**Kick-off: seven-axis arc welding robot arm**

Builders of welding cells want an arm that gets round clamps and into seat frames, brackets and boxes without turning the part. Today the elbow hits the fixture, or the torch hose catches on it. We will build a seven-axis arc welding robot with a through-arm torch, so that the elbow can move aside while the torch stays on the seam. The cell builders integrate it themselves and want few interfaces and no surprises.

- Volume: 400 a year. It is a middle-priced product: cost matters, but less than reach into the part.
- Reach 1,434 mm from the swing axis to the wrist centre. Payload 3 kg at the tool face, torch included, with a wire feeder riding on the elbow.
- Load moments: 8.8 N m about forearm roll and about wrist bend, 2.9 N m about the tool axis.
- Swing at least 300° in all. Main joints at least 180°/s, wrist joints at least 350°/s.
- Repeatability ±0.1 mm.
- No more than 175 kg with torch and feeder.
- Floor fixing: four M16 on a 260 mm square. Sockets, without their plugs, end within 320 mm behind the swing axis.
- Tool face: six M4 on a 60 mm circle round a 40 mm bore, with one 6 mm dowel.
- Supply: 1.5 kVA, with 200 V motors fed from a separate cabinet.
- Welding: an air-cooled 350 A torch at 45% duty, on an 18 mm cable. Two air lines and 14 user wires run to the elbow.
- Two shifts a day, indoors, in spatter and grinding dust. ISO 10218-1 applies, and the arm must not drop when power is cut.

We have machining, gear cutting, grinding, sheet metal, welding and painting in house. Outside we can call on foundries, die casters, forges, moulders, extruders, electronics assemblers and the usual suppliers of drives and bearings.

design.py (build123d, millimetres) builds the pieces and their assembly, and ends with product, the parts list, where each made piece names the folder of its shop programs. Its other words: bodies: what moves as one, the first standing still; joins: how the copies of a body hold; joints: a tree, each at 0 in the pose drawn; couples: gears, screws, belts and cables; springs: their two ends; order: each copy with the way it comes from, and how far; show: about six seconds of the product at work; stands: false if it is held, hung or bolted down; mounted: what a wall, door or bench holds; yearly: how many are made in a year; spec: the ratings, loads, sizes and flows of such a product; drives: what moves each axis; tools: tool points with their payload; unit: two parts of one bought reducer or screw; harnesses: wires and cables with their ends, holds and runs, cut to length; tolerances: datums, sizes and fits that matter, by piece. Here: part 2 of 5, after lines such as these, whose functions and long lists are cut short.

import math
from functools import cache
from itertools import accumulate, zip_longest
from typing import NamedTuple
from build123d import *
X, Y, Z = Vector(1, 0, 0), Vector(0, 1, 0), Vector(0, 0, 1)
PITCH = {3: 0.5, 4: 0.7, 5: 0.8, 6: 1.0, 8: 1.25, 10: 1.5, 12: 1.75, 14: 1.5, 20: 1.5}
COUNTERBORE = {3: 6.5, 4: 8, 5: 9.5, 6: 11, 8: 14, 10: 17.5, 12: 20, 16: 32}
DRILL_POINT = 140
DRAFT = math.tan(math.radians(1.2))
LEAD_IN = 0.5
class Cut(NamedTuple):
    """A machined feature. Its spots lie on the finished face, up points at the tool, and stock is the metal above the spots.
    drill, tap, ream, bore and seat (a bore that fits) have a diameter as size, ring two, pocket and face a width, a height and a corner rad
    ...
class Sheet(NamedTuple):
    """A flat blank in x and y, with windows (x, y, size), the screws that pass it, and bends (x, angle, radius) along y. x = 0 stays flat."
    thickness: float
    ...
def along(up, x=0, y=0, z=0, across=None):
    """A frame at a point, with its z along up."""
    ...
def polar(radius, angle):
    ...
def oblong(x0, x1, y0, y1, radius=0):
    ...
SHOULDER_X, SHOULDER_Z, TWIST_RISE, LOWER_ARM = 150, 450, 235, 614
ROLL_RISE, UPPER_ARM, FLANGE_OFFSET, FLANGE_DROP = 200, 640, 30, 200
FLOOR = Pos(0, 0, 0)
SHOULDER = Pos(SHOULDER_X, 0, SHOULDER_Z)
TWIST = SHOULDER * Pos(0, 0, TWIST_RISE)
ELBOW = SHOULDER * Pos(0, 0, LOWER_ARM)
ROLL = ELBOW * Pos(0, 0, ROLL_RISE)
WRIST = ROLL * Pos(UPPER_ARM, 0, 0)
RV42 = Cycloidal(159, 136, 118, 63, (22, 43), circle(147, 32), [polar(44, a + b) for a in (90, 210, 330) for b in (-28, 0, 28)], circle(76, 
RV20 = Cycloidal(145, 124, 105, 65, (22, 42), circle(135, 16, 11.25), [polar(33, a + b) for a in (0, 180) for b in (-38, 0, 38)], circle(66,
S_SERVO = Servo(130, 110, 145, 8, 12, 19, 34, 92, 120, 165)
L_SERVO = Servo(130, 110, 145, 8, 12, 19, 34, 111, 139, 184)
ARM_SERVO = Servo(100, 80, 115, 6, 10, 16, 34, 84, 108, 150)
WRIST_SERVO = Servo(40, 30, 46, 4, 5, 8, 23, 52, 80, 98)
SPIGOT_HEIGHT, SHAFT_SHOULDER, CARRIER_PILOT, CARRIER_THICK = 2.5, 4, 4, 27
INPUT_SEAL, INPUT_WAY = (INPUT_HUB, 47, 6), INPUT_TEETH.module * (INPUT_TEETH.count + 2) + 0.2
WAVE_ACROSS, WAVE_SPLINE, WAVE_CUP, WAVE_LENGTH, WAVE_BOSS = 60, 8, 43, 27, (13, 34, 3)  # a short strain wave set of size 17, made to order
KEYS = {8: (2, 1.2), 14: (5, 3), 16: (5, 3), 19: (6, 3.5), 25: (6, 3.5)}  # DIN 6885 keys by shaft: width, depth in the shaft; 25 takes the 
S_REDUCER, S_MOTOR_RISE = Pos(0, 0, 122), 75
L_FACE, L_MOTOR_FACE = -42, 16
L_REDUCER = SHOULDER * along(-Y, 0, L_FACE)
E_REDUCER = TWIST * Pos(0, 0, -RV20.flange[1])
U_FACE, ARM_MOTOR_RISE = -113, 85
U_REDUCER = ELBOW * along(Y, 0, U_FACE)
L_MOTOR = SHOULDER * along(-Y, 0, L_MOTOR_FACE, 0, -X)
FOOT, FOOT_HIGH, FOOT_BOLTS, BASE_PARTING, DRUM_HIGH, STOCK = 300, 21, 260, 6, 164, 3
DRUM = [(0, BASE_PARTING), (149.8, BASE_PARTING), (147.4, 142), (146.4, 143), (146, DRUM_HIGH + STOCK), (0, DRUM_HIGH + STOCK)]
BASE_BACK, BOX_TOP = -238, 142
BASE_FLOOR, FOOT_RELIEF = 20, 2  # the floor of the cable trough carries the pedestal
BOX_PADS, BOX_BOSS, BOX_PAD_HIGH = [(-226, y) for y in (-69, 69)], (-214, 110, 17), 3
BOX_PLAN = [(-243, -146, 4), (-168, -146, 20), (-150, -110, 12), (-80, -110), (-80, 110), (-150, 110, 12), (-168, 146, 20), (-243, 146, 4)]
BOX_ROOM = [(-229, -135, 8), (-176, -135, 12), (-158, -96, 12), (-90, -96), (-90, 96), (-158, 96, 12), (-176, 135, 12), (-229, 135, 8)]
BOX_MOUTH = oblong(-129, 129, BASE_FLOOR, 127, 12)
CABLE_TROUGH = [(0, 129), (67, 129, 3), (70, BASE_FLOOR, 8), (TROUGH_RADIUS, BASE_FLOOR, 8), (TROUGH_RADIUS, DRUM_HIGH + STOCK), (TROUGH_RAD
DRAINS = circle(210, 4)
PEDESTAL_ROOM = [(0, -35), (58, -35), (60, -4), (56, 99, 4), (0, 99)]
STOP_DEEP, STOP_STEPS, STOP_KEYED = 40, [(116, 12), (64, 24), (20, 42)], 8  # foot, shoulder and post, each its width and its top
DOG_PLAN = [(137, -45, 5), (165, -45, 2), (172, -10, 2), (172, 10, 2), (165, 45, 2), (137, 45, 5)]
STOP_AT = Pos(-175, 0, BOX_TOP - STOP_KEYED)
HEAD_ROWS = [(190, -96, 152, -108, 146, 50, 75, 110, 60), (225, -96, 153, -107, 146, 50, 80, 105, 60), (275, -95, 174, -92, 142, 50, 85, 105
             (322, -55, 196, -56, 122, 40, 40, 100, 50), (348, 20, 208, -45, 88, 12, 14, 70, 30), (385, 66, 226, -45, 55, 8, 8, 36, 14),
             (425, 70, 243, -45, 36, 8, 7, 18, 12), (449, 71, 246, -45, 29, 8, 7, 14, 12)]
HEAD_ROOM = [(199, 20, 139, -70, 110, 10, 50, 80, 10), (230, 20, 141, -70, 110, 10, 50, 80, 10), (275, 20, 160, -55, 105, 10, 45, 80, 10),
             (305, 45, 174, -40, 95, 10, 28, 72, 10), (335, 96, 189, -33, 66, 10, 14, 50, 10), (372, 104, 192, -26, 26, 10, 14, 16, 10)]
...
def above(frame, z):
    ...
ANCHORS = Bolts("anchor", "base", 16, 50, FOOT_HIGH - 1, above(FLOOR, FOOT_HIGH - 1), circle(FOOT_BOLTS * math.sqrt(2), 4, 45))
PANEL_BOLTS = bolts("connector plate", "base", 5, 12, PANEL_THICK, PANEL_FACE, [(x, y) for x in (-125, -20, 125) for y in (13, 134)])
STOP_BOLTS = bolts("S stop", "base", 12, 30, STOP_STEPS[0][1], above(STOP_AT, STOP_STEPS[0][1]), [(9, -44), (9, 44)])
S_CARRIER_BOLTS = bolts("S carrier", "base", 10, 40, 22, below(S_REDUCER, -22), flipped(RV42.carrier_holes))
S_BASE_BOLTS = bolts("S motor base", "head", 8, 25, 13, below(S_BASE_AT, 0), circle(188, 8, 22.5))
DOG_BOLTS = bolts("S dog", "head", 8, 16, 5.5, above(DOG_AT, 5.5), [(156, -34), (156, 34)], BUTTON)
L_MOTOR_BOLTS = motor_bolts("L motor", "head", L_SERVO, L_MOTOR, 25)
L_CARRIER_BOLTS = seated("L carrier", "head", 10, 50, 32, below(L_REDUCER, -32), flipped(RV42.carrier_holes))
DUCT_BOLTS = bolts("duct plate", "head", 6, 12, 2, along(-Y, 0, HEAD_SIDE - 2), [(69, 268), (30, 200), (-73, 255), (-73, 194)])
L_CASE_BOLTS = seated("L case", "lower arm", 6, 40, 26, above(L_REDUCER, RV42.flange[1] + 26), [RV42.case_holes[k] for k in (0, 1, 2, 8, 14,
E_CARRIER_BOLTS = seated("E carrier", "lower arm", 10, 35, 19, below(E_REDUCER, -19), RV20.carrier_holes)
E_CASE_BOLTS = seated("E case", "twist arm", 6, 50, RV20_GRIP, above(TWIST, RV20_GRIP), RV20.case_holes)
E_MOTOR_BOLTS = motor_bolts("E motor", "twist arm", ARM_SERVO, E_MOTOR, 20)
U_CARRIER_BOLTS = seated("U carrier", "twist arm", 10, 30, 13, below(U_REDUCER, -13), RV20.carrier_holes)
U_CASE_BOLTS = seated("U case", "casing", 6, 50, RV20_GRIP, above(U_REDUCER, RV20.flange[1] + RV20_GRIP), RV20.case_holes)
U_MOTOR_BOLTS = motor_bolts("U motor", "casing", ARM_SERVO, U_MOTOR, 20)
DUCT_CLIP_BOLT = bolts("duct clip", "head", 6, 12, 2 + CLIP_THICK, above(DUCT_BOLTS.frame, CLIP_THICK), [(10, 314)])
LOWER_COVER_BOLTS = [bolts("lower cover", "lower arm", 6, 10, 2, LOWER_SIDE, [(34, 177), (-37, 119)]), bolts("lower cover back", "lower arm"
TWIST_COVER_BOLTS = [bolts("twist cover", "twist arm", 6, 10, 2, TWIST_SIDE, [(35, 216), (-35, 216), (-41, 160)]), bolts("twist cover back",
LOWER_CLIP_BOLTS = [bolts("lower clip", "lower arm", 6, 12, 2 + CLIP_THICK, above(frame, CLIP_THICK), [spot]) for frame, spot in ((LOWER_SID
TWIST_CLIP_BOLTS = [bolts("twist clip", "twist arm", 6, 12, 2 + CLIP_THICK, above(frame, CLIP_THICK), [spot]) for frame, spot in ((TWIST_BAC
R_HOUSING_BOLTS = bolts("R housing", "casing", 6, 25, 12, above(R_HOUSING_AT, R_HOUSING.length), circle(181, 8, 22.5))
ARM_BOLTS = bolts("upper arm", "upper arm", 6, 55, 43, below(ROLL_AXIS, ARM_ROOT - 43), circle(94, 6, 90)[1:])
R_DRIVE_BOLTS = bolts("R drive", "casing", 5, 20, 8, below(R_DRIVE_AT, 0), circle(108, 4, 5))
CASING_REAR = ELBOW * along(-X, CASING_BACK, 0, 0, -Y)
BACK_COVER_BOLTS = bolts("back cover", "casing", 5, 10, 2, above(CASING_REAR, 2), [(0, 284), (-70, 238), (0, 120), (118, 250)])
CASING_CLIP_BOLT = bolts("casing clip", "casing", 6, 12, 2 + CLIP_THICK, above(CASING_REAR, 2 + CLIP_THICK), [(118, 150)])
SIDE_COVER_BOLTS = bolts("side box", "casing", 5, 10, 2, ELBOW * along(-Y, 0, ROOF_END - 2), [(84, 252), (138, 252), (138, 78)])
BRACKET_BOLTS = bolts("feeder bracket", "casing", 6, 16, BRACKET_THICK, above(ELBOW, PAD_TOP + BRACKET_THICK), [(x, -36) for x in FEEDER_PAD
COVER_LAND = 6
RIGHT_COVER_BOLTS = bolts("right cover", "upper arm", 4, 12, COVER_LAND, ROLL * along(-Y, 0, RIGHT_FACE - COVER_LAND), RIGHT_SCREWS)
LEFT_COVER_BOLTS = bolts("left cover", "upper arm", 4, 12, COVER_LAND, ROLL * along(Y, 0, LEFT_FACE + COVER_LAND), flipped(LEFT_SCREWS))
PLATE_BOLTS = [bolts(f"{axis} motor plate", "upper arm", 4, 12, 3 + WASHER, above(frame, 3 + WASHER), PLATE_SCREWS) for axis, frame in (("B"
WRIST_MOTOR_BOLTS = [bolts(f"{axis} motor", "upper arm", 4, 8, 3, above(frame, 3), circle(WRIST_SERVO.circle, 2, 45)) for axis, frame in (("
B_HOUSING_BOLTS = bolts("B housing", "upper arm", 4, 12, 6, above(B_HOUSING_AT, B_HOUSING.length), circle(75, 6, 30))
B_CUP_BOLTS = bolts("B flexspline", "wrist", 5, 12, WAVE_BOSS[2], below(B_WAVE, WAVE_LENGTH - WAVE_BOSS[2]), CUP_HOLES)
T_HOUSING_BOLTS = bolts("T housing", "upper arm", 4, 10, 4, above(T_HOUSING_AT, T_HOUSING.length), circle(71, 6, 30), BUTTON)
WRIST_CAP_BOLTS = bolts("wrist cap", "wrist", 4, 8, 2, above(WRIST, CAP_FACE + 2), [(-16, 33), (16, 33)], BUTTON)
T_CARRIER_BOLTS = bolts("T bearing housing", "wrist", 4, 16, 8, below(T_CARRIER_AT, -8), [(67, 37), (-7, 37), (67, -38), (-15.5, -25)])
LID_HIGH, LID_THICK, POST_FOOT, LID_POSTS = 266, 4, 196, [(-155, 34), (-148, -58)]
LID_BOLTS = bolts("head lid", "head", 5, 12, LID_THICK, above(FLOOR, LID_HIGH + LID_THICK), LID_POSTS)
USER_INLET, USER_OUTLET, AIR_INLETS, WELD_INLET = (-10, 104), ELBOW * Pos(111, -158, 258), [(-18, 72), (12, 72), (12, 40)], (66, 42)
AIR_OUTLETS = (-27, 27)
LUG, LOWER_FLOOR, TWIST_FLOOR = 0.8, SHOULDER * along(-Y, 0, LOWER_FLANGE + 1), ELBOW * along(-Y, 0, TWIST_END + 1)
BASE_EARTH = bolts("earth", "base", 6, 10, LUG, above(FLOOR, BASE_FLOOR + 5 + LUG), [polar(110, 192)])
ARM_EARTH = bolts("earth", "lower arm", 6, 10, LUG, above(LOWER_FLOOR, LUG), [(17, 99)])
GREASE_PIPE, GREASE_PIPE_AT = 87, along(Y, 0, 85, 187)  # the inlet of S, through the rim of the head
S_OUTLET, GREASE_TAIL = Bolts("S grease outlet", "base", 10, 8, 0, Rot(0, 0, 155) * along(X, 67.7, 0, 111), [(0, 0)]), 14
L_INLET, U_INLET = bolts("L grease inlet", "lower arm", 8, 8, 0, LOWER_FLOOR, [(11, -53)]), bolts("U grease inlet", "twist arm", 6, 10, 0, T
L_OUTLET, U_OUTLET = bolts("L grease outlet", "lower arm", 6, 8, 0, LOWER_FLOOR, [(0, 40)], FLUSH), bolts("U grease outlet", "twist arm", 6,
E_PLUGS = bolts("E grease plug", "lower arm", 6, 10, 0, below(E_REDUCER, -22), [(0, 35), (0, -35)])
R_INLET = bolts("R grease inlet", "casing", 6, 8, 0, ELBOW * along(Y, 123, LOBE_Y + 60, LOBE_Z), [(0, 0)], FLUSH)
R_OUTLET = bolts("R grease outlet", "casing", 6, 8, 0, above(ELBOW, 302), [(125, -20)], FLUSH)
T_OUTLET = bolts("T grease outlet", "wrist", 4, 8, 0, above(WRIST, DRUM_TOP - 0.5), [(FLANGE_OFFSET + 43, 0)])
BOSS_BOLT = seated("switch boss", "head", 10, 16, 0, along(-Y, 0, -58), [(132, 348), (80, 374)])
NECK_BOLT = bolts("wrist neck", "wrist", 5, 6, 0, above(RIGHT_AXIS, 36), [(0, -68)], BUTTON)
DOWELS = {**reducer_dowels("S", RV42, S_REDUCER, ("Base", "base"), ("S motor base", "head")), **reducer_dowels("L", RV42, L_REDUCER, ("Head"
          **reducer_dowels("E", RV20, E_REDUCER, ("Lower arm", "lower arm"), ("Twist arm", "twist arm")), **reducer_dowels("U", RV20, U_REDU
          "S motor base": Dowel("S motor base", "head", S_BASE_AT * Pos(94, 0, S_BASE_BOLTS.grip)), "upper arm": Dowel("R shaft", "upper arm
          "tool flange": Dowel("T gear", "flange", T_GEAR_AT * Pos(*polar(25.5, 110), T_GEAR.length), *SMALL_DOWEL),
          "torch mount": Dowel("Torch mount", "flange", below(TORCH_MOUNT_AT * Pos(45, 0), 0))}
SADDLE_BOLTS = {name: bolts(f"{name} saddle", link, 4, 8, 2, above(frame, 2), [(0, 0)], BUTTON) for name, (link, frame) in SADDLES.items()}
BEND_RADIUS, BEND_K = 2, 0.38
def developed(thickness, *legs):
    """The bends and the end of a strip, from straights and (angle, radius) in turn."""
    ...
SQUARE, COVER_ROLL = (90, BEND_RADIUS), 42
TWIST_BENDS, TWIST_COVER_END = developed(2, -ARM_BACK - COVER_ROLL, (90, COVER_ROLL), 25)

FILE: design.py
TWIST_COVER = Sheet(2, TWIST * along(Y, 0, TWIST_OUTSIDE - 2, 0, -X), [(-45, 182, 4), (8, 136, 4), (TWIST_COVER_END, 136, 4), (TWIST_COVER_END, 227, 4), (45, 227, 6), (45, 296, 3), (28, 296, 3),
                                                                       (22, 254, 17), (-22, 254, 17), (-28, 296, 3), (-45, 296, 3)], TWIST_COVER_BOLTS + TWIST_CLIP_BOLTS, (), TWIST_BENDS)
BACK_COVER = Sheet(2, CASING_REAR, [(-26, 110, 4), (40, 110, 20), (70, 140, 20), (128, 140, 4), (128, 259, 4), (108, 259, 20), (56, 296, 10), (-52, 296, 20), (-88, 230, 20), (-80, 184, 4), (-39, 170, 40)],
                   [BACK_COVER_BOLTS, CASING_CLIP_BOLT], [(0, ROLL_RISE, 38)])
BOX_BENDS, BOX_END = developed(2, 41, SQUARE, 48)
SIDE_BOX = Sheet(2, ELBOW * along(Y, 111, ROOF_END - 2, 0, -X), [(-BOX_END, 66, 3), (-12, 66, 8), (32, 112, 6), (32, 206, 4), (BOX_END, 206, 3), (BOX_END, 259, 3), (-BOX_END, 259, 3)],
                 [SIDE_COVER_BOLTS], (), [BOX_BENDS[0], (-BOX_BENDS[0][0], *SQUARE)])
BRACKET_BENDS, BRACKET_END = developed(BRACKET_THICK, 90, (90, 10), 41, (-90, 10), 78)
FEEDER_BRACKET = Sheet(BRACKET_THICK, ELBOW * Pos(FEEDER_PADS[0], 0, PAD_TOP), [(-14, -56, 4), (BRACKET_END, -56, 4), (BRACKET_END, -12, 4), (-14, -12, 4)], (), (), BRACKET_BENDS)
MOTOR_PLATE = Sheet(3, B_MOTOR, oblong(-22, 22, -38.5, 38.5, 6), WRIST_MOTOR_BOLTS[:1], [(0, 0, WRIST_SERVO.spigot + 0.3), *((*spot, (8.5, 4.5, 2.2)) for spot in PLATE_SCREWS)])
# The belt guard stands between the B motor's plugs and the T belt
GUARD_THICK, GUARD_AT = 1.2, ROLL * along(Y, 379, T_MOTOR_FACE, -MOTOR_DROP, -X)
GUARD_BOLTS = bolts("belt guard", "upper arm", 4, 8, GUARD_THICK, above(GUARD_AT, GUARD_THICK), [(0, -14), (0, 14)])
GUARD_BENDS, GUARD_END = developed(GUARD_THICK, 6, SQUARE, 7.8, (-90, BEND_RADIUS), 72)
BELT_GUARD = Sheet(GUARD_THICK, GUARD_AT, oblong(-6, GUARD_END, -24, 24, 4), [GUARD_BOLTS], (), GUARD_BENDS)
WALL_FOOT, WALL_START, WALL_HEADING = 185, (-87, -177), 160
WALL_BENDS, WALL_END = developed(2, 66, (-26, 10), 8, (-68, 214), 8, (-66, 10), 42)
HEAD_WALL = Sheet(2, along(Vector(*polar(1, WALL_HEADING + 90)), *WALL_START, LID_HIGH, Vector(*polar(1, WALL_HEADING))), oblong(0, WALL_END, 0, LID_HIGH - WALL_FOOT, 3), (), (), WALL_BENDS)
STRAP_BOLTS = bolts("wall strap", "head", 4, 8, 2, HEAD_WALL.frame * Pos(56, 0, 4), [(0, 26), (0, 72)])
WALL_STRAP = Sheet(2, above(STRAP_BOLTS.frame, -2), oblong(-8, 8, 0, LID_HIGH - WALL_FOOT, 2), [STRAP_BOLTS])
HOOD_HOLE = (-127, 72)
WELD_NOTCH, LEAD_NOTCH = [(-87, -163, 2), (-124, -160, 14), (-124, -128, 14), (-87, -128, 2)], [(-99, -10, 2), (-140, -10, 10), (-140, 16, 10), (-99, 16, 2)]
HEAD_LID = Sheet(LID_THICK, above(FLOOR, LID_HIGH), [(-87, -181, 3), *WELD_NOTCH, (-87, -92, 20), (-99, -62, 20), *LEAD_NOTCH, (-99, 98, 3), (-198, 98, 12), (-256, -46, 205), (-154, -157, 12)],
                 [LID_BOLTS], [(*HOOD_HOLE, (34, 42, 12))])
HOOD, HOOD_LONG, HOOD_AT = 48, 102, Pos(HOOD_HOLE[0], 46, LID_HIGH + LID_THICK)
HOOD_BENDS, HOOD_STRIP = developed(2, HOOD - 4, SQUARE, HOOD - 8, SQUARE, HOOD - 4)
WRIST_CAP = Sheet(2, above(WRIST, CAP_FACE), [(-22, 25, 4), (22, 25, 4), (22, 42, 8), (13, 62, 8), (-13, 62, 8), (-22, 42, 8)], [WRIST_CAP_BOLTS])
CABLE_HOOD = Sheet(2, HOOD_AT * along(-X, HOOD / 2, 0, 0, Z), oblong(0, HOOD_STRIP, 0, HOOD_LONG, 2), (), (), HOOD_BENDS)
HOOD_END = Sheet(2, HOOD_AT * along(-Y), [(-HOOD / 2, 0), (HOOD / 2, 0), (HOOD / 2, HOOD, 4), (-HOOD / 2, HOOD, 4)], (), [(0, HOOD / 2, 28)])


# ---------------------------------------------------------------- Sketches and features that many pieces share
def inset(corners, by):
    """The corners (x, y, radius) of an outline moved inward."""
    points = [Vector(c[0], c[1]) for c in corners]
    turn = math.copysign(1, sum(a.cross(b).Z for a, b in zip(points, points[1:] + points[:1])))
    moved = []
    for k, (corner, point) in enumerate(zip(corners, points)):
        into, onward = (point - points[k - 1]).normalized(), (points[(k + 1) % len(points)] - point).normalized()
        point = point + Z.cross(into + onward) * (turn * by / (1 + into.dot(onward)))
        radius = max(corner[2] - by * math.copysign(1, turn * into.cross(onward).Z), 0.5) if corner[2:] and corner[2] else 0
        moved.append((point.X, point.Y, radius))
    return moved


def outline(corners, plane=Plane.XY):
    """A sketch through corners (x, y), each rounded if it has a radius as well."""
    points, runs = [Vector(c[0], c[1]) for c in corners], []
    for k, (corner, point) in enumerate(zip(corners, points)):
        back, onward = (points[k - 1] - point).normalized(), (points[(k + 1) % len(points)] - point).normalized()
        if corner[2:] and corner[2]:
            half = math.acos(back.dot(onward)) / 2
            reach, sag = corner[2] / math.tan(half), corner[2] / math.sin(half) - corner[2]
            runs.append([point + back * reach, point + (back + onward).normalized() * sag, point + onward * reach])
        else:
            runs.append([point])
    edges = []
    for run, after in zip(runs, runs[1:] + runs[:1]):
        edges += [Edge.make_three_point_arc(*run)] if run[1:] else []
        edges.append(Edge.make_line(run[-1], after[0]))
    return plane * Face(Wire(edges))


def disc(diameter, plane=Plane.XY, at=(0, 0)):
    return plane * Pos(*at) * Face(Wire.make_circle(diameter / 2))


def side(y):
    """The plane of a side view at y: x forward, z up."""
    return Plane.XZ.offset(-y)


def level(z):
    return Plane.XY.offset(z)


def rod(diameter, z0, z1, at=(0, 0)):
    return Solid.make_cylinder(diameter / 2, z1 - z0, Plane((*at, z0)))


def spun(corners):
    """A solid about z from its half section (radius, z)."""
    return Solid.revolve(outline(corners, Plane.XZ), 360, Axis.Z)


def drawn(shape, start, end, edge=0, on=side, draft=DRAFT):
    """A boss or pocket with draft, widest at start, its far edge rounded. shape: corners, or (x, y, radius) of a circle."""
    by = abs(end - start) * draft
    if isinstance(shape, tuple):
        faces = [disc(2 * (shape[2] - less), on(where), shape[:2]) for where, less in ((start, 0), (end, by))]
    else:
        faces = [outline(shape, on(start)), outline(inset(shape, by), on(end))]
    solid = Solid.make_loft([face.outer_wire() for face in faces], ruled=True)
    return solid.fillet(edge, [e for e in solid.edges() if abs(on(end).to_local_coords(e.position_at(0.5)).Z) < 1e-4]) if edge else solid


def drafted_ends(way, low, high, parting):
    """What is left between two faces across x or z, when both lean in from a parting at y."""
    lean, plane = 400 * DRAFT, Plane(Y * parting, way, way.cross(Y))
    waist = outline([(low, 0), (low + lean, -400), (high - lean, -400), (high, 0), (high - lean, 400), (low + lean, 400)], plane.offset(-800))
    return Solid.extrude(waist, plane.z_dir * 1600)


def even(rows):
    """Rows at even steps, on curves that pass through the given ones and never overshoot them."""
    steps = [math.hypot(b[0] - a[0], max(abs(v - u) for u, v in zip(a[1:5], b[1:5]))) for a, b in zip(rows, rows[1:])]
    rates = [[(v - u) / h for u, v in zip(a, b)] for a, b, h in zip(rows, rows[1:], steps)]
    slopes = [rates[0], *([2 * p * q / (p + q) if p * q > 0 else 0 for p, q in zip(a, b)] for a, b in zip(rates, rates[1:])), rates[-1]]
    out, count = [], 3 * len(rows)
    for i in range(count):
        s, k = i * sum(steps) / (count - 1), 0
        while k < len(steps) - 1 and s > steps[k]:
            s, k = s - steps[k], k + 1
        t, h = s / steps[k], steps[k]
        out.append([(1 + 2 * t) * (1 - t) ** 2 * a + t * (1 - t) ** 2 * h * p + t * t * (3 - 2 * t) * b + t * t * (t - 1) * h * q for a, b, p, q in zip(rows[k], rows[k + 1], slopes[k], slopes[k + 1])])
    return out


def sections(rows, widest=None):
    """The sketches that a sculpted link is lofted through. Front and back lean in from the y at which each row is widest."""
    faces, widest = [], widest or [(row[3] * row[8] + row[4] * row[5]) / (row[5] + row[8]) for row in rows]
    for z, x0, x1, y0, y1, *radii, mid in even([(*row, y) for row, y in zip(rows, widest)]):
        edges = []
        for start, end, y, pair in ((x0, x1, y0, radii[:2]), (x1, x0, y1, radii[2:])):
            high, bends = y - mid, []
            for x, way, radius in ((start, end - start, pair[0]), (end, start - end, pair[1])):
                foot, corner = Vector(x, mid, z), Vector(x + math.copysign(1.5 * DRAFT * high, way), y, z)
                share = (1.1 ** 6 + (abs(high) / radius) ** 6) ** (-1 / 6)
                bends.append((foot, corner + (foot - corner) * share, corner, corner + X * math.copysign(radius, way)))
            (a, b, c, d), (h, g, f, e) = bends
            edges += [Edge.make_line(a, b), Edge.make_bezier(b, b + (c - b) * 0.55, d + (c - d) * 0.55, d), Edge.make_line(d, e),
                      Edge.make_bezier(e, e + (f - e) * 0.55, g + (f - g) * 0.55, g), Edge.make_line(g, h)]
        faces.append(Face(Wire(edges)))
    return faces


def drilled(cut):
    """Diameter and full depth of the drill for a drilled, tapped or reamed hole."""
    if cut.kind == "tap":
        return round(cut.size - PITCH[cut.size] + 0.01, 1), cut.depth + 2 * PITCH[cut.size]
    return (cut.size - 0.2, cut.depth + 1) if cut.kind == "ream" else (cut.size, cut.depth)


def cutter(cut):
    """The room that a cut leaves, about its spot."""
    top = cut.stock + 0.01
    if cut.kind in ("pocket", "face"):
        wide, high, radius = cut.size
        return Solid.extrude(outline(oblong(-wide / 2, wide / 2, -high / 2, high / 2, min(radius, min(wide, high) / 2 - 0.001)), level(-cut.depth)), Z * (cut.depth + top))
    if cut.kind == "ring":
        return spun(oblong(cut.size[0] / 2, cut.size[1] / 2, -cut.depth, top))
    radius = cut.size / 2
    if cut.kind == "bore":
        return rod(cut.size, -cut.depth, top)
    if cut.kind == "seat":
        return spun([(0, top), (radius + LEAD_IN, top), (radius + LEAD_IN, 0), (radius, -LEAD_IN), (radius, -cut.depth), (0, -cut.depth)])
    drill, deep = drilled(cut)
    mouth = [(radius, top)] if cut.kind == "drill" else [(radius, top), (radius, -cut.depth), (drill / 2, -cut.depth)]
    return spun([(0, top), *mouth, (drill / 2, -deep), (0, -deep - drill / 2 / math.tan(math.radians(DRILL_POINT / 2)))])


def machine(cuts):
    """Takes faces, seats and holes out of the part that is being built."""
    add([along(cut.up, *spot) * cutter(cut) for cut in cuts for spot in cut.spots], mode=Mode.SUBTRACT)


def saddle_seats(piece, *names, stock=4):
    """A spot face and a thread for each of these tie saddles."""
    return [cut for name in names for cut in (Cut("bore", f"{name} saddle seat", *SADDLE_BOLTS[name].seen_from(piece, 2), 24, 0, stock), *SADDLE_BOLTS[name].tapped(piece))]


def coaxial(piece, frame, z, *steps, up=1):
    """Cuts (kind, name, size, depth, stock) that follow each other down the axis of frame, the first from z."""
    frame, cuts = piece.inverse() * frame, []
    for kind, name, size, depth, *stock in steps:
        cuts.append(Cut(kind, name, Plane(frame).z_dir * up, [above(frame, z).position], size, depth, *stock))
        z -= up * depth
    return cuts


def grease_port(port, piece, deep, sunk=3):
    up, spots = port.seen_from(piece)
    seat = [Cut("bore", f"{port.name} seat", up, spots, COUNTERBORE[port.size] + 3, 0, sunk)] if sunk else []
    return [*seat, Cut("drill", f"{port.name} way", up, spots, 5, deep), port.tapped(piece)[0]._replace(stock=0 if sunk else 0.5)]


def earth_point(screws, piece, across):
    """A bare spot face and a thread for a cable lug."""
    return [Cut("bore", "earth point", *screws.seen_from(piece, LUG), across, 0, 4), *screws.tapped(piece)]


# ---------------------------------------------------------------- Castings: the outer form, the core, and what is machined
@cache
def base_form():
    with BuildPart() as form:
        extrude(outline(oblong(-FOOT / 2, FOOT / 2, -FOOT / 2, FOOT / 2, 10), level(BASE_PARTING)), FOOT_HIGH - BASE_PARTING, taper=1.2)
        extrude(outline(oblong(-FOOT / 2, FOOT / 2, -FOOT / 2, FOOT / 2, 10), level(BASE_PARTING)), -BASE_PARTING - STOCK, taper=1.2)
        revolve(outline(DRUM, Plane.XZ), Axis.Z)
        add(drawn(BOX_PLAN, BASE_PARTING, BOX_TOP, on=level))
        for pad in (oblong(-30, 30, -153, 153, 2), oblong(0, 153, -30, 30, 2)):  # locating pads
            add(drawn(pad, BASE_PARTING, FOOT_HIGH + 2, on=level))
        for pad in (*(oblong(x - 8, x + 8, y - 15, y + 15, 6) for x, y in BOX_PADS), BOX_BOSS):
            add(drawn(pad, BOX_TOP - 1, BOX_TOP + BOX_PAD_HIGH, on=level))
        for relief in (oblong(-37, 37, -170, 170), oblong(-170, 170, -37, 37)):
            add(drawn(relief, -STOCK - 1, FOOT_RELIEF, on=level, draft=0.3), mode=Mode.SUBTRACT)
        for turn in (0, 90, 180, 270):  # the reliefs are higher at the edge of the foot and under the drains
            add([Rot(0, 0, turn) * drawn(relief, -STOCK - 1, 5, on=level, draft=0.3) for relief in (oblong(138, 170, -39, 39), oblong(94, 160, -11, 11, 8))], mode=Mode.SUBTRACT)
    return form.part


@cache
def base_core():
    with BuildPart() as core:
        extrude(outline(BOX_ROOM, level(BASE_FLOOR)), BOX_TOP - BASE_FLOOR - 8)
        extrude(outline(oblong(-204, -120, -66, 66, 6), level(BOX_TOP - 27)), 27, mode=Mode.SUBTRACT)  # boss under the stop
        extrude(outline(oblong(-235, -219, -140, 140), level(BOX_TOP - 14)), 14, mode=Mode.SUBTRACT)  # ledge for the connector plate's screws
        revolve(outline(CABLE_TROUGH, Plane.XZ), Axis.Z)
        add(drawn((*BASE_EARTH.points[0], 13), BASE_FLOOR - 1, BASE_FLOOR + 7.5, 2, level), mode=Mode.SUBTRACT)  # boss for the earth screw
        revolve(outline(PEDESTAL_ROOM, Plane.XZ), Axis.Z)
        extrude(outline(BOX_MOUTH, Plane.YZ.offset(-220)), -30)
        add(drawn(oblong(-280, BASE_BACK - 1.5, -134, 134), BASE_PARTING, 130, on=level))  # print
    return core.part


BASE_CUTS = [Cut("face", "foot", -Z, [(0, 0, 0)], (FOOT + 10, FOOT + 10, 0), 0, STOCK), *S_CARRIER_BOLTS.clear(FLOOR, 5), *grease_port(S_OUTLET, FLOOR, 68, 0),
             Cut("drill", "grease way", Z, [S_REDUCER.position], 6, 14),
             Cut("ream", "locating holes", -Z, [(-85, -134, 0), (-85, 134, 0)], 16, 12), Cut("ream", "locating hole", -Z, [(136, 85, 0)], 12, 12),
             *coaxial(FLOOR, S_REDUCER, CARRIER_PILOT, ("bore", "pedestal", 140, 0, STOCK), ("seat", "S carrier seat", RV42.hub, CARRIER_PILOT)),
             Cut("ring", "edge of the drum", Z, [(0, 0, DRUM_HIGH)], (255, 305), 0, STOCK), *ANCHORS.clear(FLOOR, 2), *saddle_seats(FLOOR, "base", "weld base"),
             Cut("pocket", "stop seat", Z, [STOP_AT.position], (STOP_DEEP + 8, STOP_STEPS[0][0] + 0.1, 4), 0, STOP_KEYED + 1), *STOP_BOLTS.tapped(FLOOR),
             Cut("tap", "pad holes", Z, [(*spot, BOX_TOP + BOX_PAD_HIGH) for spot in BOX_PADS], 5, 8),
             *earth_point(BASE_EARTH, FLOOR, 28), DOWELS["S carrier"].hole(FLOOR),
             *(Cut("pocket", "connector face, one half", up, [(BASE_BACK - 11, 0, 72)], (22, 320, 10), 1, 72) for up in (Z, -Z)),
             Cut("pocket", "front locating pad", -Z, [(FOOT / 2 + 13.5, 0, 0)], (22, 84, 10), FOOT_HIGH + 3, 10), *PANEL_BOLTS.tapped(FLOOR)]
DRAIN_CUTS = [Cut("drill", "drains", -Z, [(*spot, FOOT_RELIEF) for spot in DRAINS], 6.6, BASE_FLOOR + 1)]


def make_base():
    with BuildPart() as base:
        add(base_form())
        add(base_core(), mode=Mode.SUBTRACT)
        machine(BASE_CUTS + DRAIN_CUTS)
    return base.part


@cache
def head_form():
    with BuildPart() as form:
        revolve(outline(HEAD_PLATE, Plane.XZ), Axis.Z)
        add(drafted_ends(Z, 173.6, 199.8, 0), mode=Mode.INTERSECT)
        add(rod(304, 161, 180) & drafted_ends(Z, 161.5, 199.8, 0))  # skirt
        loft(sections(HEAD_ROWS, [0] * len(HEAD_ROWS)))
        add([drawn((*BARREL_AT, BARREL_RADIUS), 0, L_FACE - CARRIER_PILOT - 2, 5), drawn((*BARREL_AT, BARREL_RADIUS), 0, 27, 12)])
        add([drawn(DUCT_SIDE, -1, HEAD_SIDE - STOCK), drawn(LEFT_BLOCK, 1, 172, 5)])
        add([drawn(LEFT_FIN, 2, 166, 4), drawn(RIGHT_FIN, -2, -160, 4)])
        add(drawn(HEAD_BULGE, -20, -74, 9))
        add([drawn(PLATE_PAD, y / 2, y, 1) for y in (-134, 140)])
        add([drawn(oblong(100, 160, 276, 306, 9), -30, SWITCH_PAD, 2), *(drawn((*spot, 12), -20, -60, 2) for spot in BOSS_BOLT.points)])  # pad and bosses for the limit switch of L, which is an option
        add([drawn(oblong(-16, 16, 300, POST_TOP + 4, 4), 0, y + math.copysign(13, y)) for y in HEAD_POSTS])  # posts for the shipping bracket
        add(drawn(oblong(125, 175, 520, 576, 4), 0, -40, 2))  # zeroing lug
        add(drawn(DUCT_ROOM, HEAD_SIDE - 4, DUCT_FLOOR), mode=Mode.SUBTRACT)
        add(drawn(oblong(84, 216, 384, 516, 20), 70, L_MOTOR_FACE + STOCK), mode=Mode.SUBTRACT)
    return form.part


@cache
def head_core():
    with BuildPart() as core:
        revolve(outline(MOTOR_WELL, Plane.XZ), Axis.Z)
        add(drafted_ends(Z, 136, 408, 0), mode=Mode.INTERSECT)
        extrude(outline(oblong(0, S_SERVO.square / 2 + 1.5, -68, 68, 20), level(350)), 55)  # way in for the S motor
        loft(sections(HEAD_ROOM))
        add(drawn(oblong(-24, 24, 327, 376, 4), 0, HEAD_POSTS[1] - 13))
        add([drawn(oblong(-54, 66, 239, 311, 10), 10, 160, 6), drawn(oblong(-48, 50, 207, 282, 20), -10, -110, 6)])
        add([drawn(oblong(120, 215, *HEAD_WINDOW[2:]), 0, y, 9) for y in HEAD_WINDOW[:2]])
    return core.part


HEAD_CUTS = [Cut("ring", "skirt edge", -Z, [(0, 0, 165)], (270, 320), 0, 6), Cut("ring", "underside of the rim", -Z, [(0, 0, HEAD_UNDERSIDE)], (303, 350), 0, 14),
             Cut("ring", "motor base face", -Z, [(0, 0, HEAD_UNDERSIDE)], (160, 283.4), 0, STOCK), Cut("seat", "motor base seat", -Z, [(0, 0, HEAD_UNDERSIDE)], 170, 20),
             Cut("pocket", "cable slot", -Z, [(-122, -4, HEAD_UNDERSIDE)], (38, 104, 18), 24, 13), *S_BASE_BOLTS.tapped(FLOOR), *SADDLE_BOLTS["skirt"].tapped(FLOOR), *SADDLE_BOLTS["weld skirt"].tapped(FLOOR),
             Cut("pocket", "dog seat", -Z, [DOG_AT.position + X * (DOG_PLAN[0][0] + 20)], (40.1, 2 * DOG_PLAN[-1][1] + 0.1, 5), 0, 27), *DOG_BOLTS.tapped(FLOOR),
             DOWELS["S motor base"].hole(FLOOR, -1), DOWELS["L carrier"].hole(FLOOR), *BOSS_BOLT.tapped(FLOOR), Cut("bore", "face of the boss", *BOSS_BOLT.seen_from(FLOOR), 26, 0, 2),
             *coaxial(FLOOR, L_REDUCER, CARRIER_PILOT, ("bore", "L reducer face", 150, 0, STOCK), ("seat", "L carrier seat", RV42.hub, CARRIER_PILOT), ("bore", "input gear way", 40, 27)),
             Cut("face", "duct face", -Y, [(0, HEAD_SIDE, 260)], (180, 170, 0), 0, STOCK), *DUCT_BOLTS.tapped(FLOOR), *DUCT_CLIP_BOLT.tapped(FLOOR), *saddle_seats(FLOOR, "duct", "box", "L lead"),
             Cut("bore", "limit switch seats", -Y, SWITCH_SEATS, COUNTERBORE[4], 0, 5), Cut("tap", "limit switch holes", -Y, SWITCH_SEATS, 4, 8),
             Cut("tap", "zeroing holes", -Y, [(143, -40, 566), (151, -40, 552)], 5, 19),
             Cut("pocket", "L motor face", Y, [L_MOTOR.position], (136, 136, 20), 0, 46), Cut("pocket", "back of the lug", Y, [(150, -23, 562)], (76, 44, 10), 0, 42),
             *coaxial(FLOOR, L_MOTOR, 0, ("seat", "L motor seat", L_SERVO.spigot, 26), ("seat", "oil seal seat", *INPUT_SEAL[1:]), up=-1),
             Cut("drill", "way for the grease pipe", Y, [above(GREASE_PIPE_AT, GREASE_PIPE).position], 9, GREASE_PIPE + 1), *L_CARRIER_BOLTS.clear(FLOOR), *L_MOTOR_BOLTS.tapped(FLOOR),
             Cut("bore", "post tops", Z, [(0, y, POST_TOP) for y in HEAD_POSTS], 44, 0, 4), Cut("tap", "shipping bracket holes", Z, [(0, y, POST_TOP) for y in HEAD_POSTS], 10, 18),
             Cut("bore", "lid post seats", Z, [(*spot, POST_FOOT) for spot in LID_POSTS], 14, 0, 5), Cut("tap", "lid posts", Z, [(*spot, POST_FOOT) for spot in LID_POSTS], 5, 10)]


def make_head():
    with BuildPart() as head:
        add(head_form())
        add(head_core(), mode=Mode.SUBTRACT)
        machine(HEAD_CUTS)
    return head.part


def jaw(radius, root):
    """The plan of a round end about the twist axis, widening toward y = root."""
    wide = radius + 1.5 * DRAFT * abs(root)
    return [(-wide, root), (wide, root), (radius * (1 - 1.5 * DRAFT), -math.copysign(radius, root), radius - 1), (-radius * (1 - 1.5 * DRAFT), -math.copysign(radius, root), radius - 1)]

def back_pad(z0, z1, parting):
    """The pad on a lower arm half for the back of its cover."""
    return [drawn(oblong(ARM_BACK - STOCK, -98, z0, z1, 3), parting, parting + reach, 2) for reach in (-16, 7)]


def grommet_wall(spot, face):
    """Gives the core that is being built a flat round a cable exit, so that the wall fits the grommet's groove."""
    add(drawn((*spot, EXIT_BORE / 2 + 15), face + 20, face - EXIT_WALL), mode=Mode.SUBTRACT)
    add(drawn((*spot, EXIT_BORE / 2 + 4), face - 30, face - EXIT_WALL))


@cache
def lower_arm_form():
    with BuildPart() as form:
        loft(sections(LOWER_ROWS, [LOWER_PARTING] * len(LOWER_ROWS)))
        for radius, z in ((80, 198), (70, 161)):
            shelf = Solid.extrude(outline(jaw(radius, LOWER_PARTING + 1), level(z)), Z * 70)
            add(Rot(1.2, 0, 0) * Pos(0, z * DRAFT, 0) * shelf.fillet(6, shelf.edges().group_by(Axis.Z)[0].sort_by(Axis.Y)[1:]))
        add(drafted_ends(Z, -200, LOWER_TOP + 6, LOWER_PARTING), mode=Mode.INTERSECT)
        add([drawn((0, 0, 90), LOWER_PARTING, LOWER_FLANGE, 4), drawn((0, 0, 90), LOWER_PARTING, -82)])
        add([drawn(oblong(x, x + 80, -60, 80, 26), -170, LOWER_FLANGE - 0.5, 5) for x in (-134, 54)], mode=Mode.SUBTRACT)  # scoops for the screws
        for x in (-52, 38):
            add(Solid.extrude(outline(LOWER_RIB, Plane.YZ.offset(x - 5)), X * 24) & drawn(oblong(x - 1, x + 15, -60, 110), -108, -170))
        add(drawn([(-38, -20), (38, -20), (38, 50, 30), (CHANNEL / 2, 84, 30), (CHANNEL / 2, 130), (-CHANNEL / 2, 130), (-CHANNEL / 2, 84, 30), (-38, 50, 30)], -170, LOWER_FLANGE - 0.3), mode=Mode.SUBTRACT)
        add(back_pad(108, 194, LOWER_PARTING))
    return form.part


@cache
def lower_arm_core():
    with BuildPart() as core:
        loft(sections(LOWER_ROOM))
        grommet_wall(LOWER_EXIT, LOWER_EXIT_FACE)
        add(drawn([(-24, 112, 6), (24, 112, 6), (24, 172, 10), (-76, 172, 10), (-76, 130, 10), (-24, 130, 6)], -140, -195))
        add(drawn((*LOWER_EXIT, EXIT_BORE / 2 - 2), -110, -45))
    return core.part


LOWER_ARM_CUTS = [*coaxial(SHOULDER, L_REDUCER, RV42.flange[1], ("bore", "L case face", 184, 0, STOCK), ("seat", "L case seat", RV42.spigot, 21), up=-1),
                  Cut("bore", "grommet face", Y, [(LOWER_EXIT[0], LOWER_EXIT_FACE, LOWER_EXIT[1])], EXIT_BORE + 6, 0, 24), Cut("bore", "grommet seat", Y, [(LOWER_EXIT[0], LOWER_EXIT_FACE, LOWER_EXIT[1])], EXIT_BORE, 16),
                  Cut("face", "cover face", -Y, [(-15, LOWER_OUTSIDE, 135)], (170, 130, 0), 0, STOCK), *L_CASE_BOLTS.clear(SHOULDER, 6), *grease_port(L_INLET, SHOULDER, 9),
                  *grease_port(L_OUTLET, SHOULDER, 9), *earth_point(ARM_EARTH, SHOULDER, 14), DOWELS["L case"].hole(SHOULDER), DOWELS["E carrier"].hole(SHOULDER),
                  *saddle_seats(SHOULDER, "shoulder"), Cut("pocket", "cover pad", -Y, [(ARM_BACK - 11, LOWER_PARTING + 9, 151)], (22, 112, 10), 0, 28),
                  *(cut for group in LOWER_COVER_BOLTS + LOWER_CLIP_BOLTS for cut in group.tapped(SHOULDER)),
                  Cut("face", "twist joint face", Z, [(-8, -20, LOWER_TOP)], (200, 210, 0), 0, 6),
                  *coaxial(SHOULDER, SHOULDER, LOWER_TOP, ("bore", "room for the E case", RV20.across + 3, 8.5), ("bore", "room for its spigot", RV20.spigot + 3, 16.5), ("seat", "E carrier seat", RV20.hub, CARRIER_PILOT)),
                  *E_CARRIER_BOLTS.clear(SHOULDER, 15), *grease_port(E_PLUGS, SHOULDER, 23, 12)]


def make_lower_arm():
    with BuildPart() as arm:
        add(lower_arm_form())
        add(lower_arm_core(), mode=Mode.SUBTRACT)
        machine(LOWER_ARM_CUTS)
    return arm.part


@cache
def twist_arm_form():
    elbow = (0, LOWER_ARM - TWIST_RISE, 58)
    with BuildPart() as form:
        loft(sections(TWIST_ROWS, TWIST_WIDEST))
        add([drawn(elbow, TWIST_PARTING, TWIST_END, 5), drawn(elbow, TWIST_PARTING, U_FACE + CARRIER_PILOT + STOCK)])
        add(Pos(0, 0, 46) * Rot(-1.2, 0, 0) * Solid.extrude(outline(jaw(75, 120)), Z * 200), mode=Mode.SUBTRACT)  # well for the E motor
        add(spun([(0, -4), (58, -4), (57, 22, 4), (17, 22), (17, 50), (0, 50)]), mode=Mode.SUBTRACT)  # the seats of the E drive, as cast
        add(drawn([(-CHANNEL / 2, 225), (CHANNEL / 2, 225), (CHANNEL / 2, 285, 40), (46, 370), (-46, 370), (-CHANNEL / 2, 285, 40)], -186, TWIST_CHANNEL), mode=Mode.SUBTRACT)
        add(back_pad(138, 226, TWIST_PARTING - 0.2))
    return form.part


@cache
def twist_arm_core():
    with BuildPart() as core:
        loft(sections(TWIST_ROOM))
        grommet_wall(TWIST_EXIT, TWIST_EXIT_FACE)
        add(drawn(oblong(-24, 24, 172, 240, 10), -150, -210))
        add(drawn((*TWIST_EXIT, EXIT_BORE / 2 - 2), -117, -55))
    return core.part


def arm_drive_cuts(piece, reducer, axis):
    """The seats for the case, the oil seal and the motor of the E or U drive."""
    return [*coaxial(piece, reducer, RV20.flange[1], ("seat", f"{axis} case seat", RV20.spigot, 25), ("seat", "oil seal seat", *INPUT_SEAL[1:]), ("bore", "input gear way", 40, 10), up=-1),
            *coaxial(piece, reducer, ARM_MOTOR_RISE, ("bore", f"{axis} motor face", 138, 0, 6), ("seat", f"{axis} motor seat", ARM_SERVO.spigot, 3))]


TWIST_ARM_CUTS = [Cut("face", "twist joint face", -Z, [(0, -8, 0)], (180, 196, 0), 0, STOCK), *arm_drive_cuts(TWIST, E_REDUCER, "E"), *E_CASE_BOLTS.clear(TWIST, 15, from_joint=True), *E_MOTOR_BOLTS.tapped(TWIST),
                  *coaxial(TWIST, U_REDUCER, CARRIER_PILOT, ("bore", "U reducer face", 132, 0, STOCK), ("seat", "U carrier seat", RV20.hub, CARRIER_PILOT)),
                  Cut("bore", "grommet face", Y, [(TWIST_EXIT[0], TWIST_EXIT_FACE, TWIST_EXIT[1])], EXIT_BORE + 6, 0, 26), Cut("bore", "grommet seat", Y, [(TWIST_EXIT[0], TWIST_EXIT_FACE, TWIST_EXIT[1])], EXIT_BORE, 16),
                  Cut("bore", "way for the E motor's leads", Y, [(E_LEAD[0], -106, E_LEAD[1])], 24, 14, 6),
                  Cut("face", "cover face", -Y, [(-20, TWIST_OUTSIDE, 200)], (160, 180, 0), 0, STOCK), *U_CARRIER_BOLTS.clear(TWIST, 12), *grease_port(U_INLET, TWIST, 22), *grease_port(U_OUTLET, TWIST, 22),
                  *saddle_seats(TWIST, "elbow"), Cut("pocket", "cover pad", -Y, [(ARM_BACK - 11, TWIST_PARTING + 14, 182)], (22, 112, 10), 0, 33),
                  *(cut for group in TWIST_COVER_BOLTS + TWIST_CLIP_BOLTS for cut in group.tapped(TWIST, 15)), DOWELS["E case"].hole(TWIST), DOWELS["U carrier"].hole(TWIST)]


def make_twist_arm():
    with BuildPart() as arm:
        add(twist_arm_form())
        add(twist_arm_core(), mode=Mode.SUBTRACT)
        machine(TWIST_ARM_CUTS)
    return arm.part


@cache
def casing_form():
    case_face, motor_face = U_FACE + RV20.flange[1] - STOCK, U_FACE + ARM_MOTOR_RISE + STOCK
    with BuildPart() as form:
        with BuildSketch(Plane.YZ.offset(50)) as front:
            add(outline(GEARBOX))
            with Locations((0, ROLL_RISE)):
                Circle(100)
            with Locations((LOBE_Y, LOBE_Z)):
                Circle(61)
            fillet(front.vertices().filter_by(lambda v: v.X > 55 and (50 < v.Y < 70 or 170 < v.Y < 190 or 275 < v.Y < 285)), 6)
        extrude(amount=106.2)
        fillet(form.faces().sort_by(Axis.X)[-1].edges().filter_by(lambda e: e.center().Y > CASING_END - 2), 8)
        add(drafted_ends(X, CASING_BACK - 5, CASING_FRONT + 4, CASING_PARTING), mode=Mode.INTERSECT)
        add(drawn([(40, -20), (106, -20), (160, 52, 70), (160, 330), (40, 330)], CASING_PARTING, 160).fuse(drawn([(40, -20), (106, -20), (160, 52, 70), (160, 330), (40, 330)], CASING_PARTING, -210)), mode=Mode.INTERSECT)
        add([drawn((0, 0, 79), CASING_PARTING, y, edge) for y, edge in ((case_face, 0), (motor_face, 3))])
        add([drawn(CASING_WEB, CASING_PARTING, y) for y in (-69, -26)])
        add([drawn(FEEDER_ARM, CASING_PARTING, y) for y in (-56, -27)])
        add([drawn(oblong(x - 11, x + 11, 60, PAD_TOP + STOCK, 2), CASING_PARTING, -24) for x in FEEDER_PADS])
        add([drawn(oblong(-22, 22, -104, -60, 4), CASING_PARTING, y) for y in (-69, -52)])  # zeroing lug
        add([drawn(oblong(4, 42, 60, PAD_TOP, 2), CASING_PARTING, y) for y in (-68, -51)])  # pad on the hub
        add([drawn(oblong(71, 151, 243, 260.5, 3), -120, ROOF_END - 2), drawn((138, 78, 9), -120, ROOF_END - 2)])  # roof and post of the side box
    return form.part


@cache
def casing_core():
    with BuildPart() as core:
        add(along(X, 0, 0, ROLL_RISE) * spun([(0, 68), (66, 68), (66, 102, 4), (58, 102), (58, 114), (80, 114, 4), (80, 153), (0, 153)]))
        extrude(outline(oblong(CASING_END - 4, 0, 162, 238), Plane.YZ.offset(68)), 34)
        add([drawn(oblong(x0, x1, ROLL_RISE - high, ROLL_RISE + high), CASING_PARTING, y) for x0, x1, high, ends in ((35, 68.5, 70, (-70, 70)), (152.5, 190, 84, (-84, 84))) for y in ends])  # prints
        add(along(X, 0, LOBE_Y, LOBE_Z) * spun([(0, 66), (35, 66), (35, 130, 6), (0, 130)]))
        add([drawn(oblong(36, 69.8, 79, 166), CASING_PARTING, 46), drawn(oblong(40, 69.9, 82, 163), 45, 130)])  # print of the R drive's bore
        extrude(outline(CASING_ROOM, Plane.YZ.offset(85)), 52, X)
        extrude(outline(oblong(-44, 16, 90, 160), Plane.YZ.offset(85)), 17, X)
        add(drawn(oblong(110, 146, 128, 236, 8), CASING_END - 4, -100))
    return core.part


CASING_CUTS = [*coaxial(ELBOW, U_REDUCER, RV20.flange[1], ("bore", "U case face", 162, 0, STOCK), up=-1), *arm_drive_cuts(ELBOW, U_REDUCER, "U"), *U_CASE_BOLTS.clear(ELBOW, 13, from_joint=True), *U_MOTOR_BOLTS.tapped(ELBOW),
               Cut("face", "side box seats", -Y, [(111, ROOF_END, 165)], (90, 200, 0), 0, 2), *SIDE_COVER_BOLTS.tapped(ELBOW), *saddle_seats(ELBOW, "side box"),
               Cut("tap", "zeroing holes", -Y, [(-12, -69, -94), (12, -69, -94), (0, -69, -88)], 5, 19), DOWELS["U case"].hole(ELBOW),
               *coaxial(ELBOW, ROLL_AXIS, CASING_FRONT, ("bore", "R housing face", 196, 0, 5), ("seat", "R housing seat", 168, 9)), *R_HOUSING_BOLTS.tapped(ELBOW),
               *coaxial(ELBOW, ROLL_AXIS, 113, ("bore", "rear seal face", 130, 0, 2), ("seat", "rear seal seat", *R_REAR_SEAL[1:])),
               *coaxial(ELBOW, LOBE_PLUG_AT, 0, ("bore", "plug face", 32, 0, STOCK), ("tap", "plug hole", LOBE_PLUG[0][0], 25)),
               Cut("pocket", "back face", -X, [(CASING_BACK, 5, 210)], (310, 200, 10), 0, 5), *saddle_seats(ELBOW, "roll"), *saddle_seats(ELBOW, "motors", stock=6),
               *coaxial(ELBOW, LOBE_AXIS, CASING_BACK, ("bore", "R drive face", 126, 0, 5), ("seat", "R drive seat", 96, 42), ("bore", "pinion room", 95.5, 23), ("bore", "collar room", 46, 2), ("seat", "pinion bearing seat", 42, 9.1), ("bore", "shaft relief", 34, 1), up=-1),
               *R_DRIVE_BOLTS.tapped(ELBOW), *BACK_COVER_BOLTS.tapped(ELBOW), *CASING_CLIP_BOLT.tapped(ELBOW), *grease_port(R_INLET, ELBOW, 14), *grease_port(R_OUTLET, ELBOW, 27),
               Cut("face", "gate", Z, [(111, -40, 302.5)], (90, 80, 0), 0, 2), Cut("bore", "feeder pads", Z, [(x, -39, PAD_TOP) for x in FEEDER_PADS], 42, 0, STOCK), *BRACKET_BOLTS.tapped(ELBOW),
               *coaxial(ELBOW, USER_OUTLET, 0, ("pocket", "outlet face", (88, 56, 4), 0, STOCK), ("tap", "user outlet", 20, 18)),
               Cut("tap", "air outlets", Z, [USER_OUTLET.position - ELBOW.position + X * x for x in AIR_OUTLETS], 14, 18)]
CASING_MOUNTS = [Cut("tap", "holes in the feeder arm", -Y, [(x, -56, z) for x, z in ((-144, 54), (-94, 54), (-94, 25))], 6, 12),
                 Cut("tap", "holes in the pad on the hub", Z, [(x, -60, PAD_TOP) for x in (12, 33)], 5, 6, 1), Cut("tap", "holes in the top", Z, [(136, y, 302.5) for y in (-48, 48)], 6, 10, 1)]


def make_casing():
    with BuildPart() as casing:
        add(casing_form())
        add(casing_core(), mode=Mode.SUBTRACT)
        machine(CASING_CUTS + CASING_MOUNTS)
    return casing.part


def belt_room(corners, screws, start, end, wall, boss, draft=DRAFT):
    """The hollow inside a rim, less the bosses of the cover screws."""
    return drawn(inset(corners, wall), start, end, draft=draft).cut(*(drawn((*spot, boss + abs(end - start) * DRAFT), end + math.copysign(1, end - start), start - math.copysign(1, end - start)) for spot in screws))


@cache
def upper_arm_form():
    with BuildPart() as form:
        add(along(X) * spun([(0, 170), (66, 170), (66, 186), (62, 190), (62, 237.5, 4), (0, 237.5)]))
        add(drafted_ends(X, ARM_ROOT - 3.5, 237.4, 0), mode=Mode.INTERSECT)
        add([drawn(RIDGE, 0, y, 12) for y in (-61, 69)])
        add([drawn(RIGHT_SIDE, 0, RIGHT_FACE - 2), drawn(LEFT_SIDE, 0, LEFT_FACE + 2)])
        add([drawn(oblong(196, 214, 50, 67, 3), 0, y, 2) for y in (-16, 16)])  # pad on the neck
        add(belt_room(RIGHT_SIDE, RIGHT_SCREWS, RIGHT_FACE - 3, B_MOTOR_FACE - 1.5, RIM, 5.5), mode=Mode.SUBTRACT)
        add(belt_room(LEFT_SIDE, LEFT_SCREWS, LEFT_FACE + 3, 76.5, RIM, 5.5), mode=Mode.SUBTRACT)
        add(drawn([(206, -87, 34), (345, -87), (520, -64, 8), (520, 24, 8), (330, -15), (206, -15, 34)], 77, T_MOTOR_FACE + 1.5), mode=Mode.SUBTRACT)
        add([drawn([(386, -80, 8), (508, -59, 8), (508, 12, 8), (386, -7, 8)], -55, -37, 4), drawn([(386, -80, 8), (478, -68, 8), (478, 12, 8), (386, -6, 8)], 69, 37, 4)], mode=Mode.SUBTRACT)
    return form.part


@cache
def upper_arm_core():
    with BuildPart() as core:
        extrude(outline(FORK_PLAN, level(-130)), 240, dir=Z)
        add(drafted_ends(Z, -125, 100, 0), mode=Mode.INTERSECT)
        add([drawn(oblong(100, MOTOR_BOX_END, -200, TROUGH_FLOOR, 6), 0, y, draft=-DRAFT) for y in (-80, 80)], mode=Mode.SUBTRACT)
        add(along(X) * spun([(0, 135), (38, 145), (38, 226, 4), (17, 226), (17, 245), (0, 245)]))
        add([drawn(oblong(207, 362, -78, -26.5, 8), 0, y) for y in (-95, 110)])
        extrude(outline(oblong(206, 369, -93, -27.5, 30), side(58)), 102)
        extrude([outline(lug, level(FORK_LUG_TOP)) for lug in FORK_LUGS], FORK_LUG_THICK, -Z, mode=Mode.SUBTRACT)
    return core.part


UPPER_ARM_CUTS = [Cut("face", "right cover face", -Y, [(444, RIGHT_FACE, -24)], (512, 162, 0), 0, 2), *RIGHT_COVER_BOLTS.tapped(ROLL),
                  Cut("pocket", "B motor plate seat", -Y, [(B_MOTOR_X, B_MOTOR_FACE, -MOTOR_DROP)], (48, 78, 6), 0, 4), *PLATE_BOLTS[0].tapped(ROLL),
                  *coaxial(ROLL, RIGHT_AXIS, 52, ("bore", "B housing face", 84, 0, 14), ("seat", "B housing seat", 66, 12)), *B_HOUSING_BOLTS.tapped(ROLL, 14),
                  Cut("face", "left cover face", Y, [(450, LEFT_FACE, -17)], (524, 176, 0), 0, 2), *LEFT_COVER_BOLTS.tapped(ROLL),
                  Cut("pocket", "T motor plate seat", Y, [(T_MOTOR_X, T_MOTOR_FACE, -MOTOR_DROP)], (48, 78, 6), 0, 12), *PLATE_BOLTS[1].tapped(ROLL, 9.3),
                  Cut("pocket", "belt guard seat", Y, [GUARD_AT.position - ROLL.position - X * 8], (46, 50, 6), 0, 4), *GUARD_BOLTS.tapped(ROLL),
                  *coaxial(ROLL, LEFT_AXIS, 75, ("bore", "T housing face", 84, 0, STOCK), ("seat", "T housing seat", 60, 10)), *T_HOUSING_BOLTS.tapped(ROLL, 12),
                  Cut("pocket", "inside of the fork, upper half", Z, [(646, (RIGHT_PRONG + LEFT_PRONG) / 2, 0)], (158, LEFT_PRONG - RIGHT_PRONG, 10), 1, 66),
                  Cut("pocket", "inside of the fork, lower half", -Z, [(642, (RIGHT_PRONG + LEFT_PRONG) / 2, 0)], (174, LEFT_PRONG - RIGHT_PRONG, 10), 1, 74),
                  Cut("tap", "pad hole", Z, [(205, 6, 67)], 6, 10), Cut("tap", "holes in the lugs", Z, [(*spot, FORK_LUG_TOP) for spot in FORK_LUG_HOLES], 6, FORK_LUG_THICK + 3),
                  *coaxial(ROLL, ROLL_AXIS, ARM_ROOT, ("bore", "root face", 136, 0, 6), ("seat", "R shaft seat", 82, 3.5), up=-1), *ARM_BOLTS.tapped(ROLL), DOWELS["upper arm"].hole(ROLL, -1),
                  *coaxial(ROLL, ROLL_AXIS, 228, ("bore", "guide tube face", 46, 0, STOCK), ("seat", "guide tube seat", GUIDE_ACROSS + 0.15, 12), up=-1)]


def make_upper_arm():
    with BuildPart() as arm:
        add(upper_arm_form())
        add(upper_arm_core(), mode=Mode.SUBTRACT)
        machine(UPPER_ARM_CUTS)
    return arm.part


def cover_form(corners, face, way):
    """A long belt cover as cast, with stock on its rim."""
    return drawn(inset(corners, 1.4), face - RIM_STOCK * way, face + COVER_HIGH * way, 7, draft=0.08)


def cover_core(corners, screws, face, way):
    return belt_room(corners, screws, face - RIM_STOCK * way, face + (COVER_HIGH - COVER_WALL) * way, RIM - 1, 7.5, 0.12)


RIGHT_COVER_CUTS = [Cut("face", "sealing face", Y, [(444, RIGHT_FACE, -24)], (512, 162, 0), 0, RIM_STOCK), *RIGHT_COVER_BOLTS.clear(ROLL, COVER_HIGH - COVER_LAND, 11)]
LEFT_COVER_CUTS = [Cut("face", "sealing face", -Y, [(450, LEFT_FACE, -17)], (524, 176, 0), 0, RIM_STOCK), *LEFT_COVER_BOLTS.clear(ROLL, COVER_HIGH - COVER_LAND, 11)]


def make_right_cover():
    with BuildPart() as cover:
        add(cover_form(RIGHT_SIDE, RIGHT_FACE, -1))
        add(cover_core(RIGHT_SIDE, RIGHT_SCREWS, RIGHT_FACE, -1), mode=Mode.SUBTRACT)
        machine(RIGHT_COVER_CUTS)
    return cover.part


def make_left_cover():
    with BuildPart() as cover:
        add(cover_form(LEFT_SIDE, LEFT_FACE, 1))
        add(cover_core(LEFT_SIDE, LEFT_SCREWS, LEFT_FACE, 1), mode=Mode.SUBTRACT)
        machine(LEFT_COVER_CUTS)
    return cover.part


@cache
def wrist_form():
    with BuildPart() as form:
        extrude(outline(DRUM_PLAN, level(DRUM_SEAM - 5)), 40)
        add(drafted_ends(Z, DRUM_SEAM - 3.5, DRUM_TOP + 1, 0), mode=Mode.INTERSECT)
        add([drawn(LEFT_CHEEK, 0, 69, 5), drawn((0, 0, 46), 0, -43, 2)])
        add([drawn(LEFT_NECK, 0, 62.5, 8), drawn(RIGHT_NECK, 0, -37, 4)])
    return form.part


@cache
def wrist_core():
    with BuildPart() as core:
        add([drawn(oblong(-70, 75, DRUM_TOP + 0.5, 70), 0, y) for y in CHEEK_GAP])
        add(drawn((0, 0, 22), CHEEK_GAP[0] - 1, -13.5, 2), mode=Mode.SUBTRACT)  # boss for the flexspline screws
    return core.part


WRIST_CUTS = [*coaxial(WRIST, RIGHT_AXIS, 41, ("bore", "right cheek", 96, 0, 2), ("seat", "right pivot bearing seat", 77.98, 10), ("bore", "bearing relief", 72, PIVOT_RELIEF), ("seat", "flexspline seat", WAVE_BOSS[1], 2 - PIVOT_RELIEF),
                       ("seat", "input bearing seat", 15.99, 5), ("bore", "shaft relief", 13, 1)), *B_CUP_BOLTS.tapped(WRIST),
              *coaxial(WRIST, LEFT_AXIS, 67.5, ("pocket", "left cheek", (100, 150, 10), 0, 2), ("seat", "left pivot bearing seat", 71.98, 9), ("bore", "bearing relief", 66, PIVOT_RELIEF), ("bore", "mitre gear room", 27, 24)),
              *coaxial(WRIST, MITRE_APEX, CAP_FACE, ("pocket", "cap face", (76, 60, 10), 0, STOCK)),
              *coaxial(WRIST, MITRE_APEX, CAP_FACE, ("seat", "upper shaft bearing seat", 23.99, CAP_FACE + 55)),
              *coaxial(WRIST, MITRE_APEX, CAP_FACE, ("seat", "way in for the bearings", 24.2, CAP_FACE + 35)), *WRIST_CAP_BOLTS.tapped(WRIST),
              Cut("face", "drum face", -Z, [(30, 6, DRUM_SEAM)], (110, 122, 0), 0, 3.5),
              *coaxial(WRIST, FLANGE_AXIS, -DRUM_SEAM, ("seat", "gear room", 94, 16), ("seat", "upper oil seal seat", 78, 6), ("bore", "hub relief", 68, 2), ("bore", "torch cable way", 44, 6)),
              *coaxial(WRIST, MITRE_APEX, DRUM_SEAM, ("seat", "lower shaft bearing seat", 27.97, 39), ("drill", "shaft way", 20, 60), up=-1), *T_CARRIER_BOLTS.tapped(WRIST),
              Cut("bore", "T grease outlet seat", *T_OUTLET.seen_from(WRIST), 10, 0, 2), *T_OUTLET.tapped(WRIST, 13),
              Cut("bore", "seat on the neck", *NECK_BOLT.seen_from(WRIST), 18, 0, 2), *NECK_BOLT.tapped(WRIST)]


def make_wrist():
    with BuildPart() as wrist:
        add(wrist_form())
        add(wrist_core(), mode=Mode.SUBTRACT)
        machine(WRIST_CUTS)
    return wrist.part


# ---------------------------------------------------------------- Turned pieces and gears
def stairs(steps):
    """The corners (radius, z) of a row of steps."""
    ends = [0, *accumulate(length for _, length in steps)]
    return [(diameter / 2, z) for (diameter, _), z0, z1 in zip(steps, ends, ends[1:]) for z in (z0, z1)]


def half_section(piece):
    """The corners (radius, z) of a turned piece, up the outside and down the bore, with its edges broken."""
    points, corners = [Vector(*p) for p in stairs(piece.outside) + stairs(piece.inside or [(0, piece.length)])[::-1]], []
    for k, point in enumerate(points):
        back, onward = points[k - 1] - point, points[(k + 1) % len(points)] - point
        if point.X and onward.cross(back).Z > 0 and min(back.length, onward.length) > 1.5 * piece.edge:
            corners += [point + back.normalized() * piece.edge, point + onward.normalized() * piece.edge]
        else:
            corners.append(point)
    return [(round(p.X, 3), round(p.Y, 3)) for p in corners]


def tooth_flank(module, count, backlash):
    """Points (radius, angle from the tooth's middle) up one involute flank, of 20 degrees."""
    pitch, pressure = module * count / 2, math.radians(20)
    base, root, tip = pitch * math.cos(pressure), pitch - 1.25 * module, pitch + module
    half = (math.pi * module / 2 - backlash) / 2 / pitch + math.tan(pressure) - pressure
    radii = [max(base, root) + (tip - max(base, root)) * share for share in (0, 0.4, 1)]
    flank = [(r, math.degrees(half - math.tan(math.acos(base / r)) + math.acos(base / r))) for r in radii]
    return [(root, flank[0][1])] * (root < base) + flank


def toothed(flank, count, place):
    """The outline of a gear; place gives the point for a radius and an angle."""
    edges = []
    for k in range(count):
        rise, fall = ([place(r, 360 * k / count + way * a) for r, a in flank[::-way]] for way in (-1, 1))
        edges += [Edge.make_line(*rise[:2])] * (len(flank) > 3) + [Edge.make_three_point_arc(*rise[-3:]), Edge.make_line(rise[-1], fall[0]), Edge.make_three_point_arc(*fall[:3])]
        edges += [Edge.make_line(*fall[-2:])] * (len(flank) > 3) + [Edge.make_line(fall[-1], place(flank[0][0], 360 * (k + 1) / count - flank[0][1]))]
    return Face(Wire(edges))


def gear_outline(teeth):
    return toothed(tooth_flank(teeth.module, teeth.count, teeth.backlash), teeth.count, lambda r, a: Vector(*polar(r, a), teeth.start))


def tooth_gaps(teeth):
    return Face(disc(teeth.module * (teeth.count + 4), level(teeth.start)).outer_wire(), [gear_outline(teeth).outer_wire()])


def keyway_reach(bore):
    width, depth = KEYS[bore]
    return bore / 2 + width - depth + 0.2


def keyway(bore, z=0):
    return outline(oblong(0, keyway_reach(bore), -KEYS[bore][0] / 2, KEYS[bore][0] / 2), level(z))


def key_seat(shaft, z, length):
    width, depth = KEYS[shaft]
    return Cut("pocket", "key seat", X, [(shaft / 2, 0, z)], (width, length, width / 2), depth)


def centre_thread(z, up, size=3, depth=7.5):
    return Cut("tap", "centre screw", up, [(0, 0, z)], size, depth)


def turned(piece, cuts=(), teeth=None, keyed=False):
    with BuildPart() as part:
        revolve(outline(half_section(piece), Plane.XZ), Axis.Z)
        if teeth:
            extrude(tooth_gaps(teeth), teeth.width, Z, mode=Mode.SUBTRACT)
        if keyed:
            extrude(keyway(piece.inside[0][0]), piece.length, Z, mode=Mode.SUBTRACT)
        if cuts:
            machine(cuts)
    return part.part
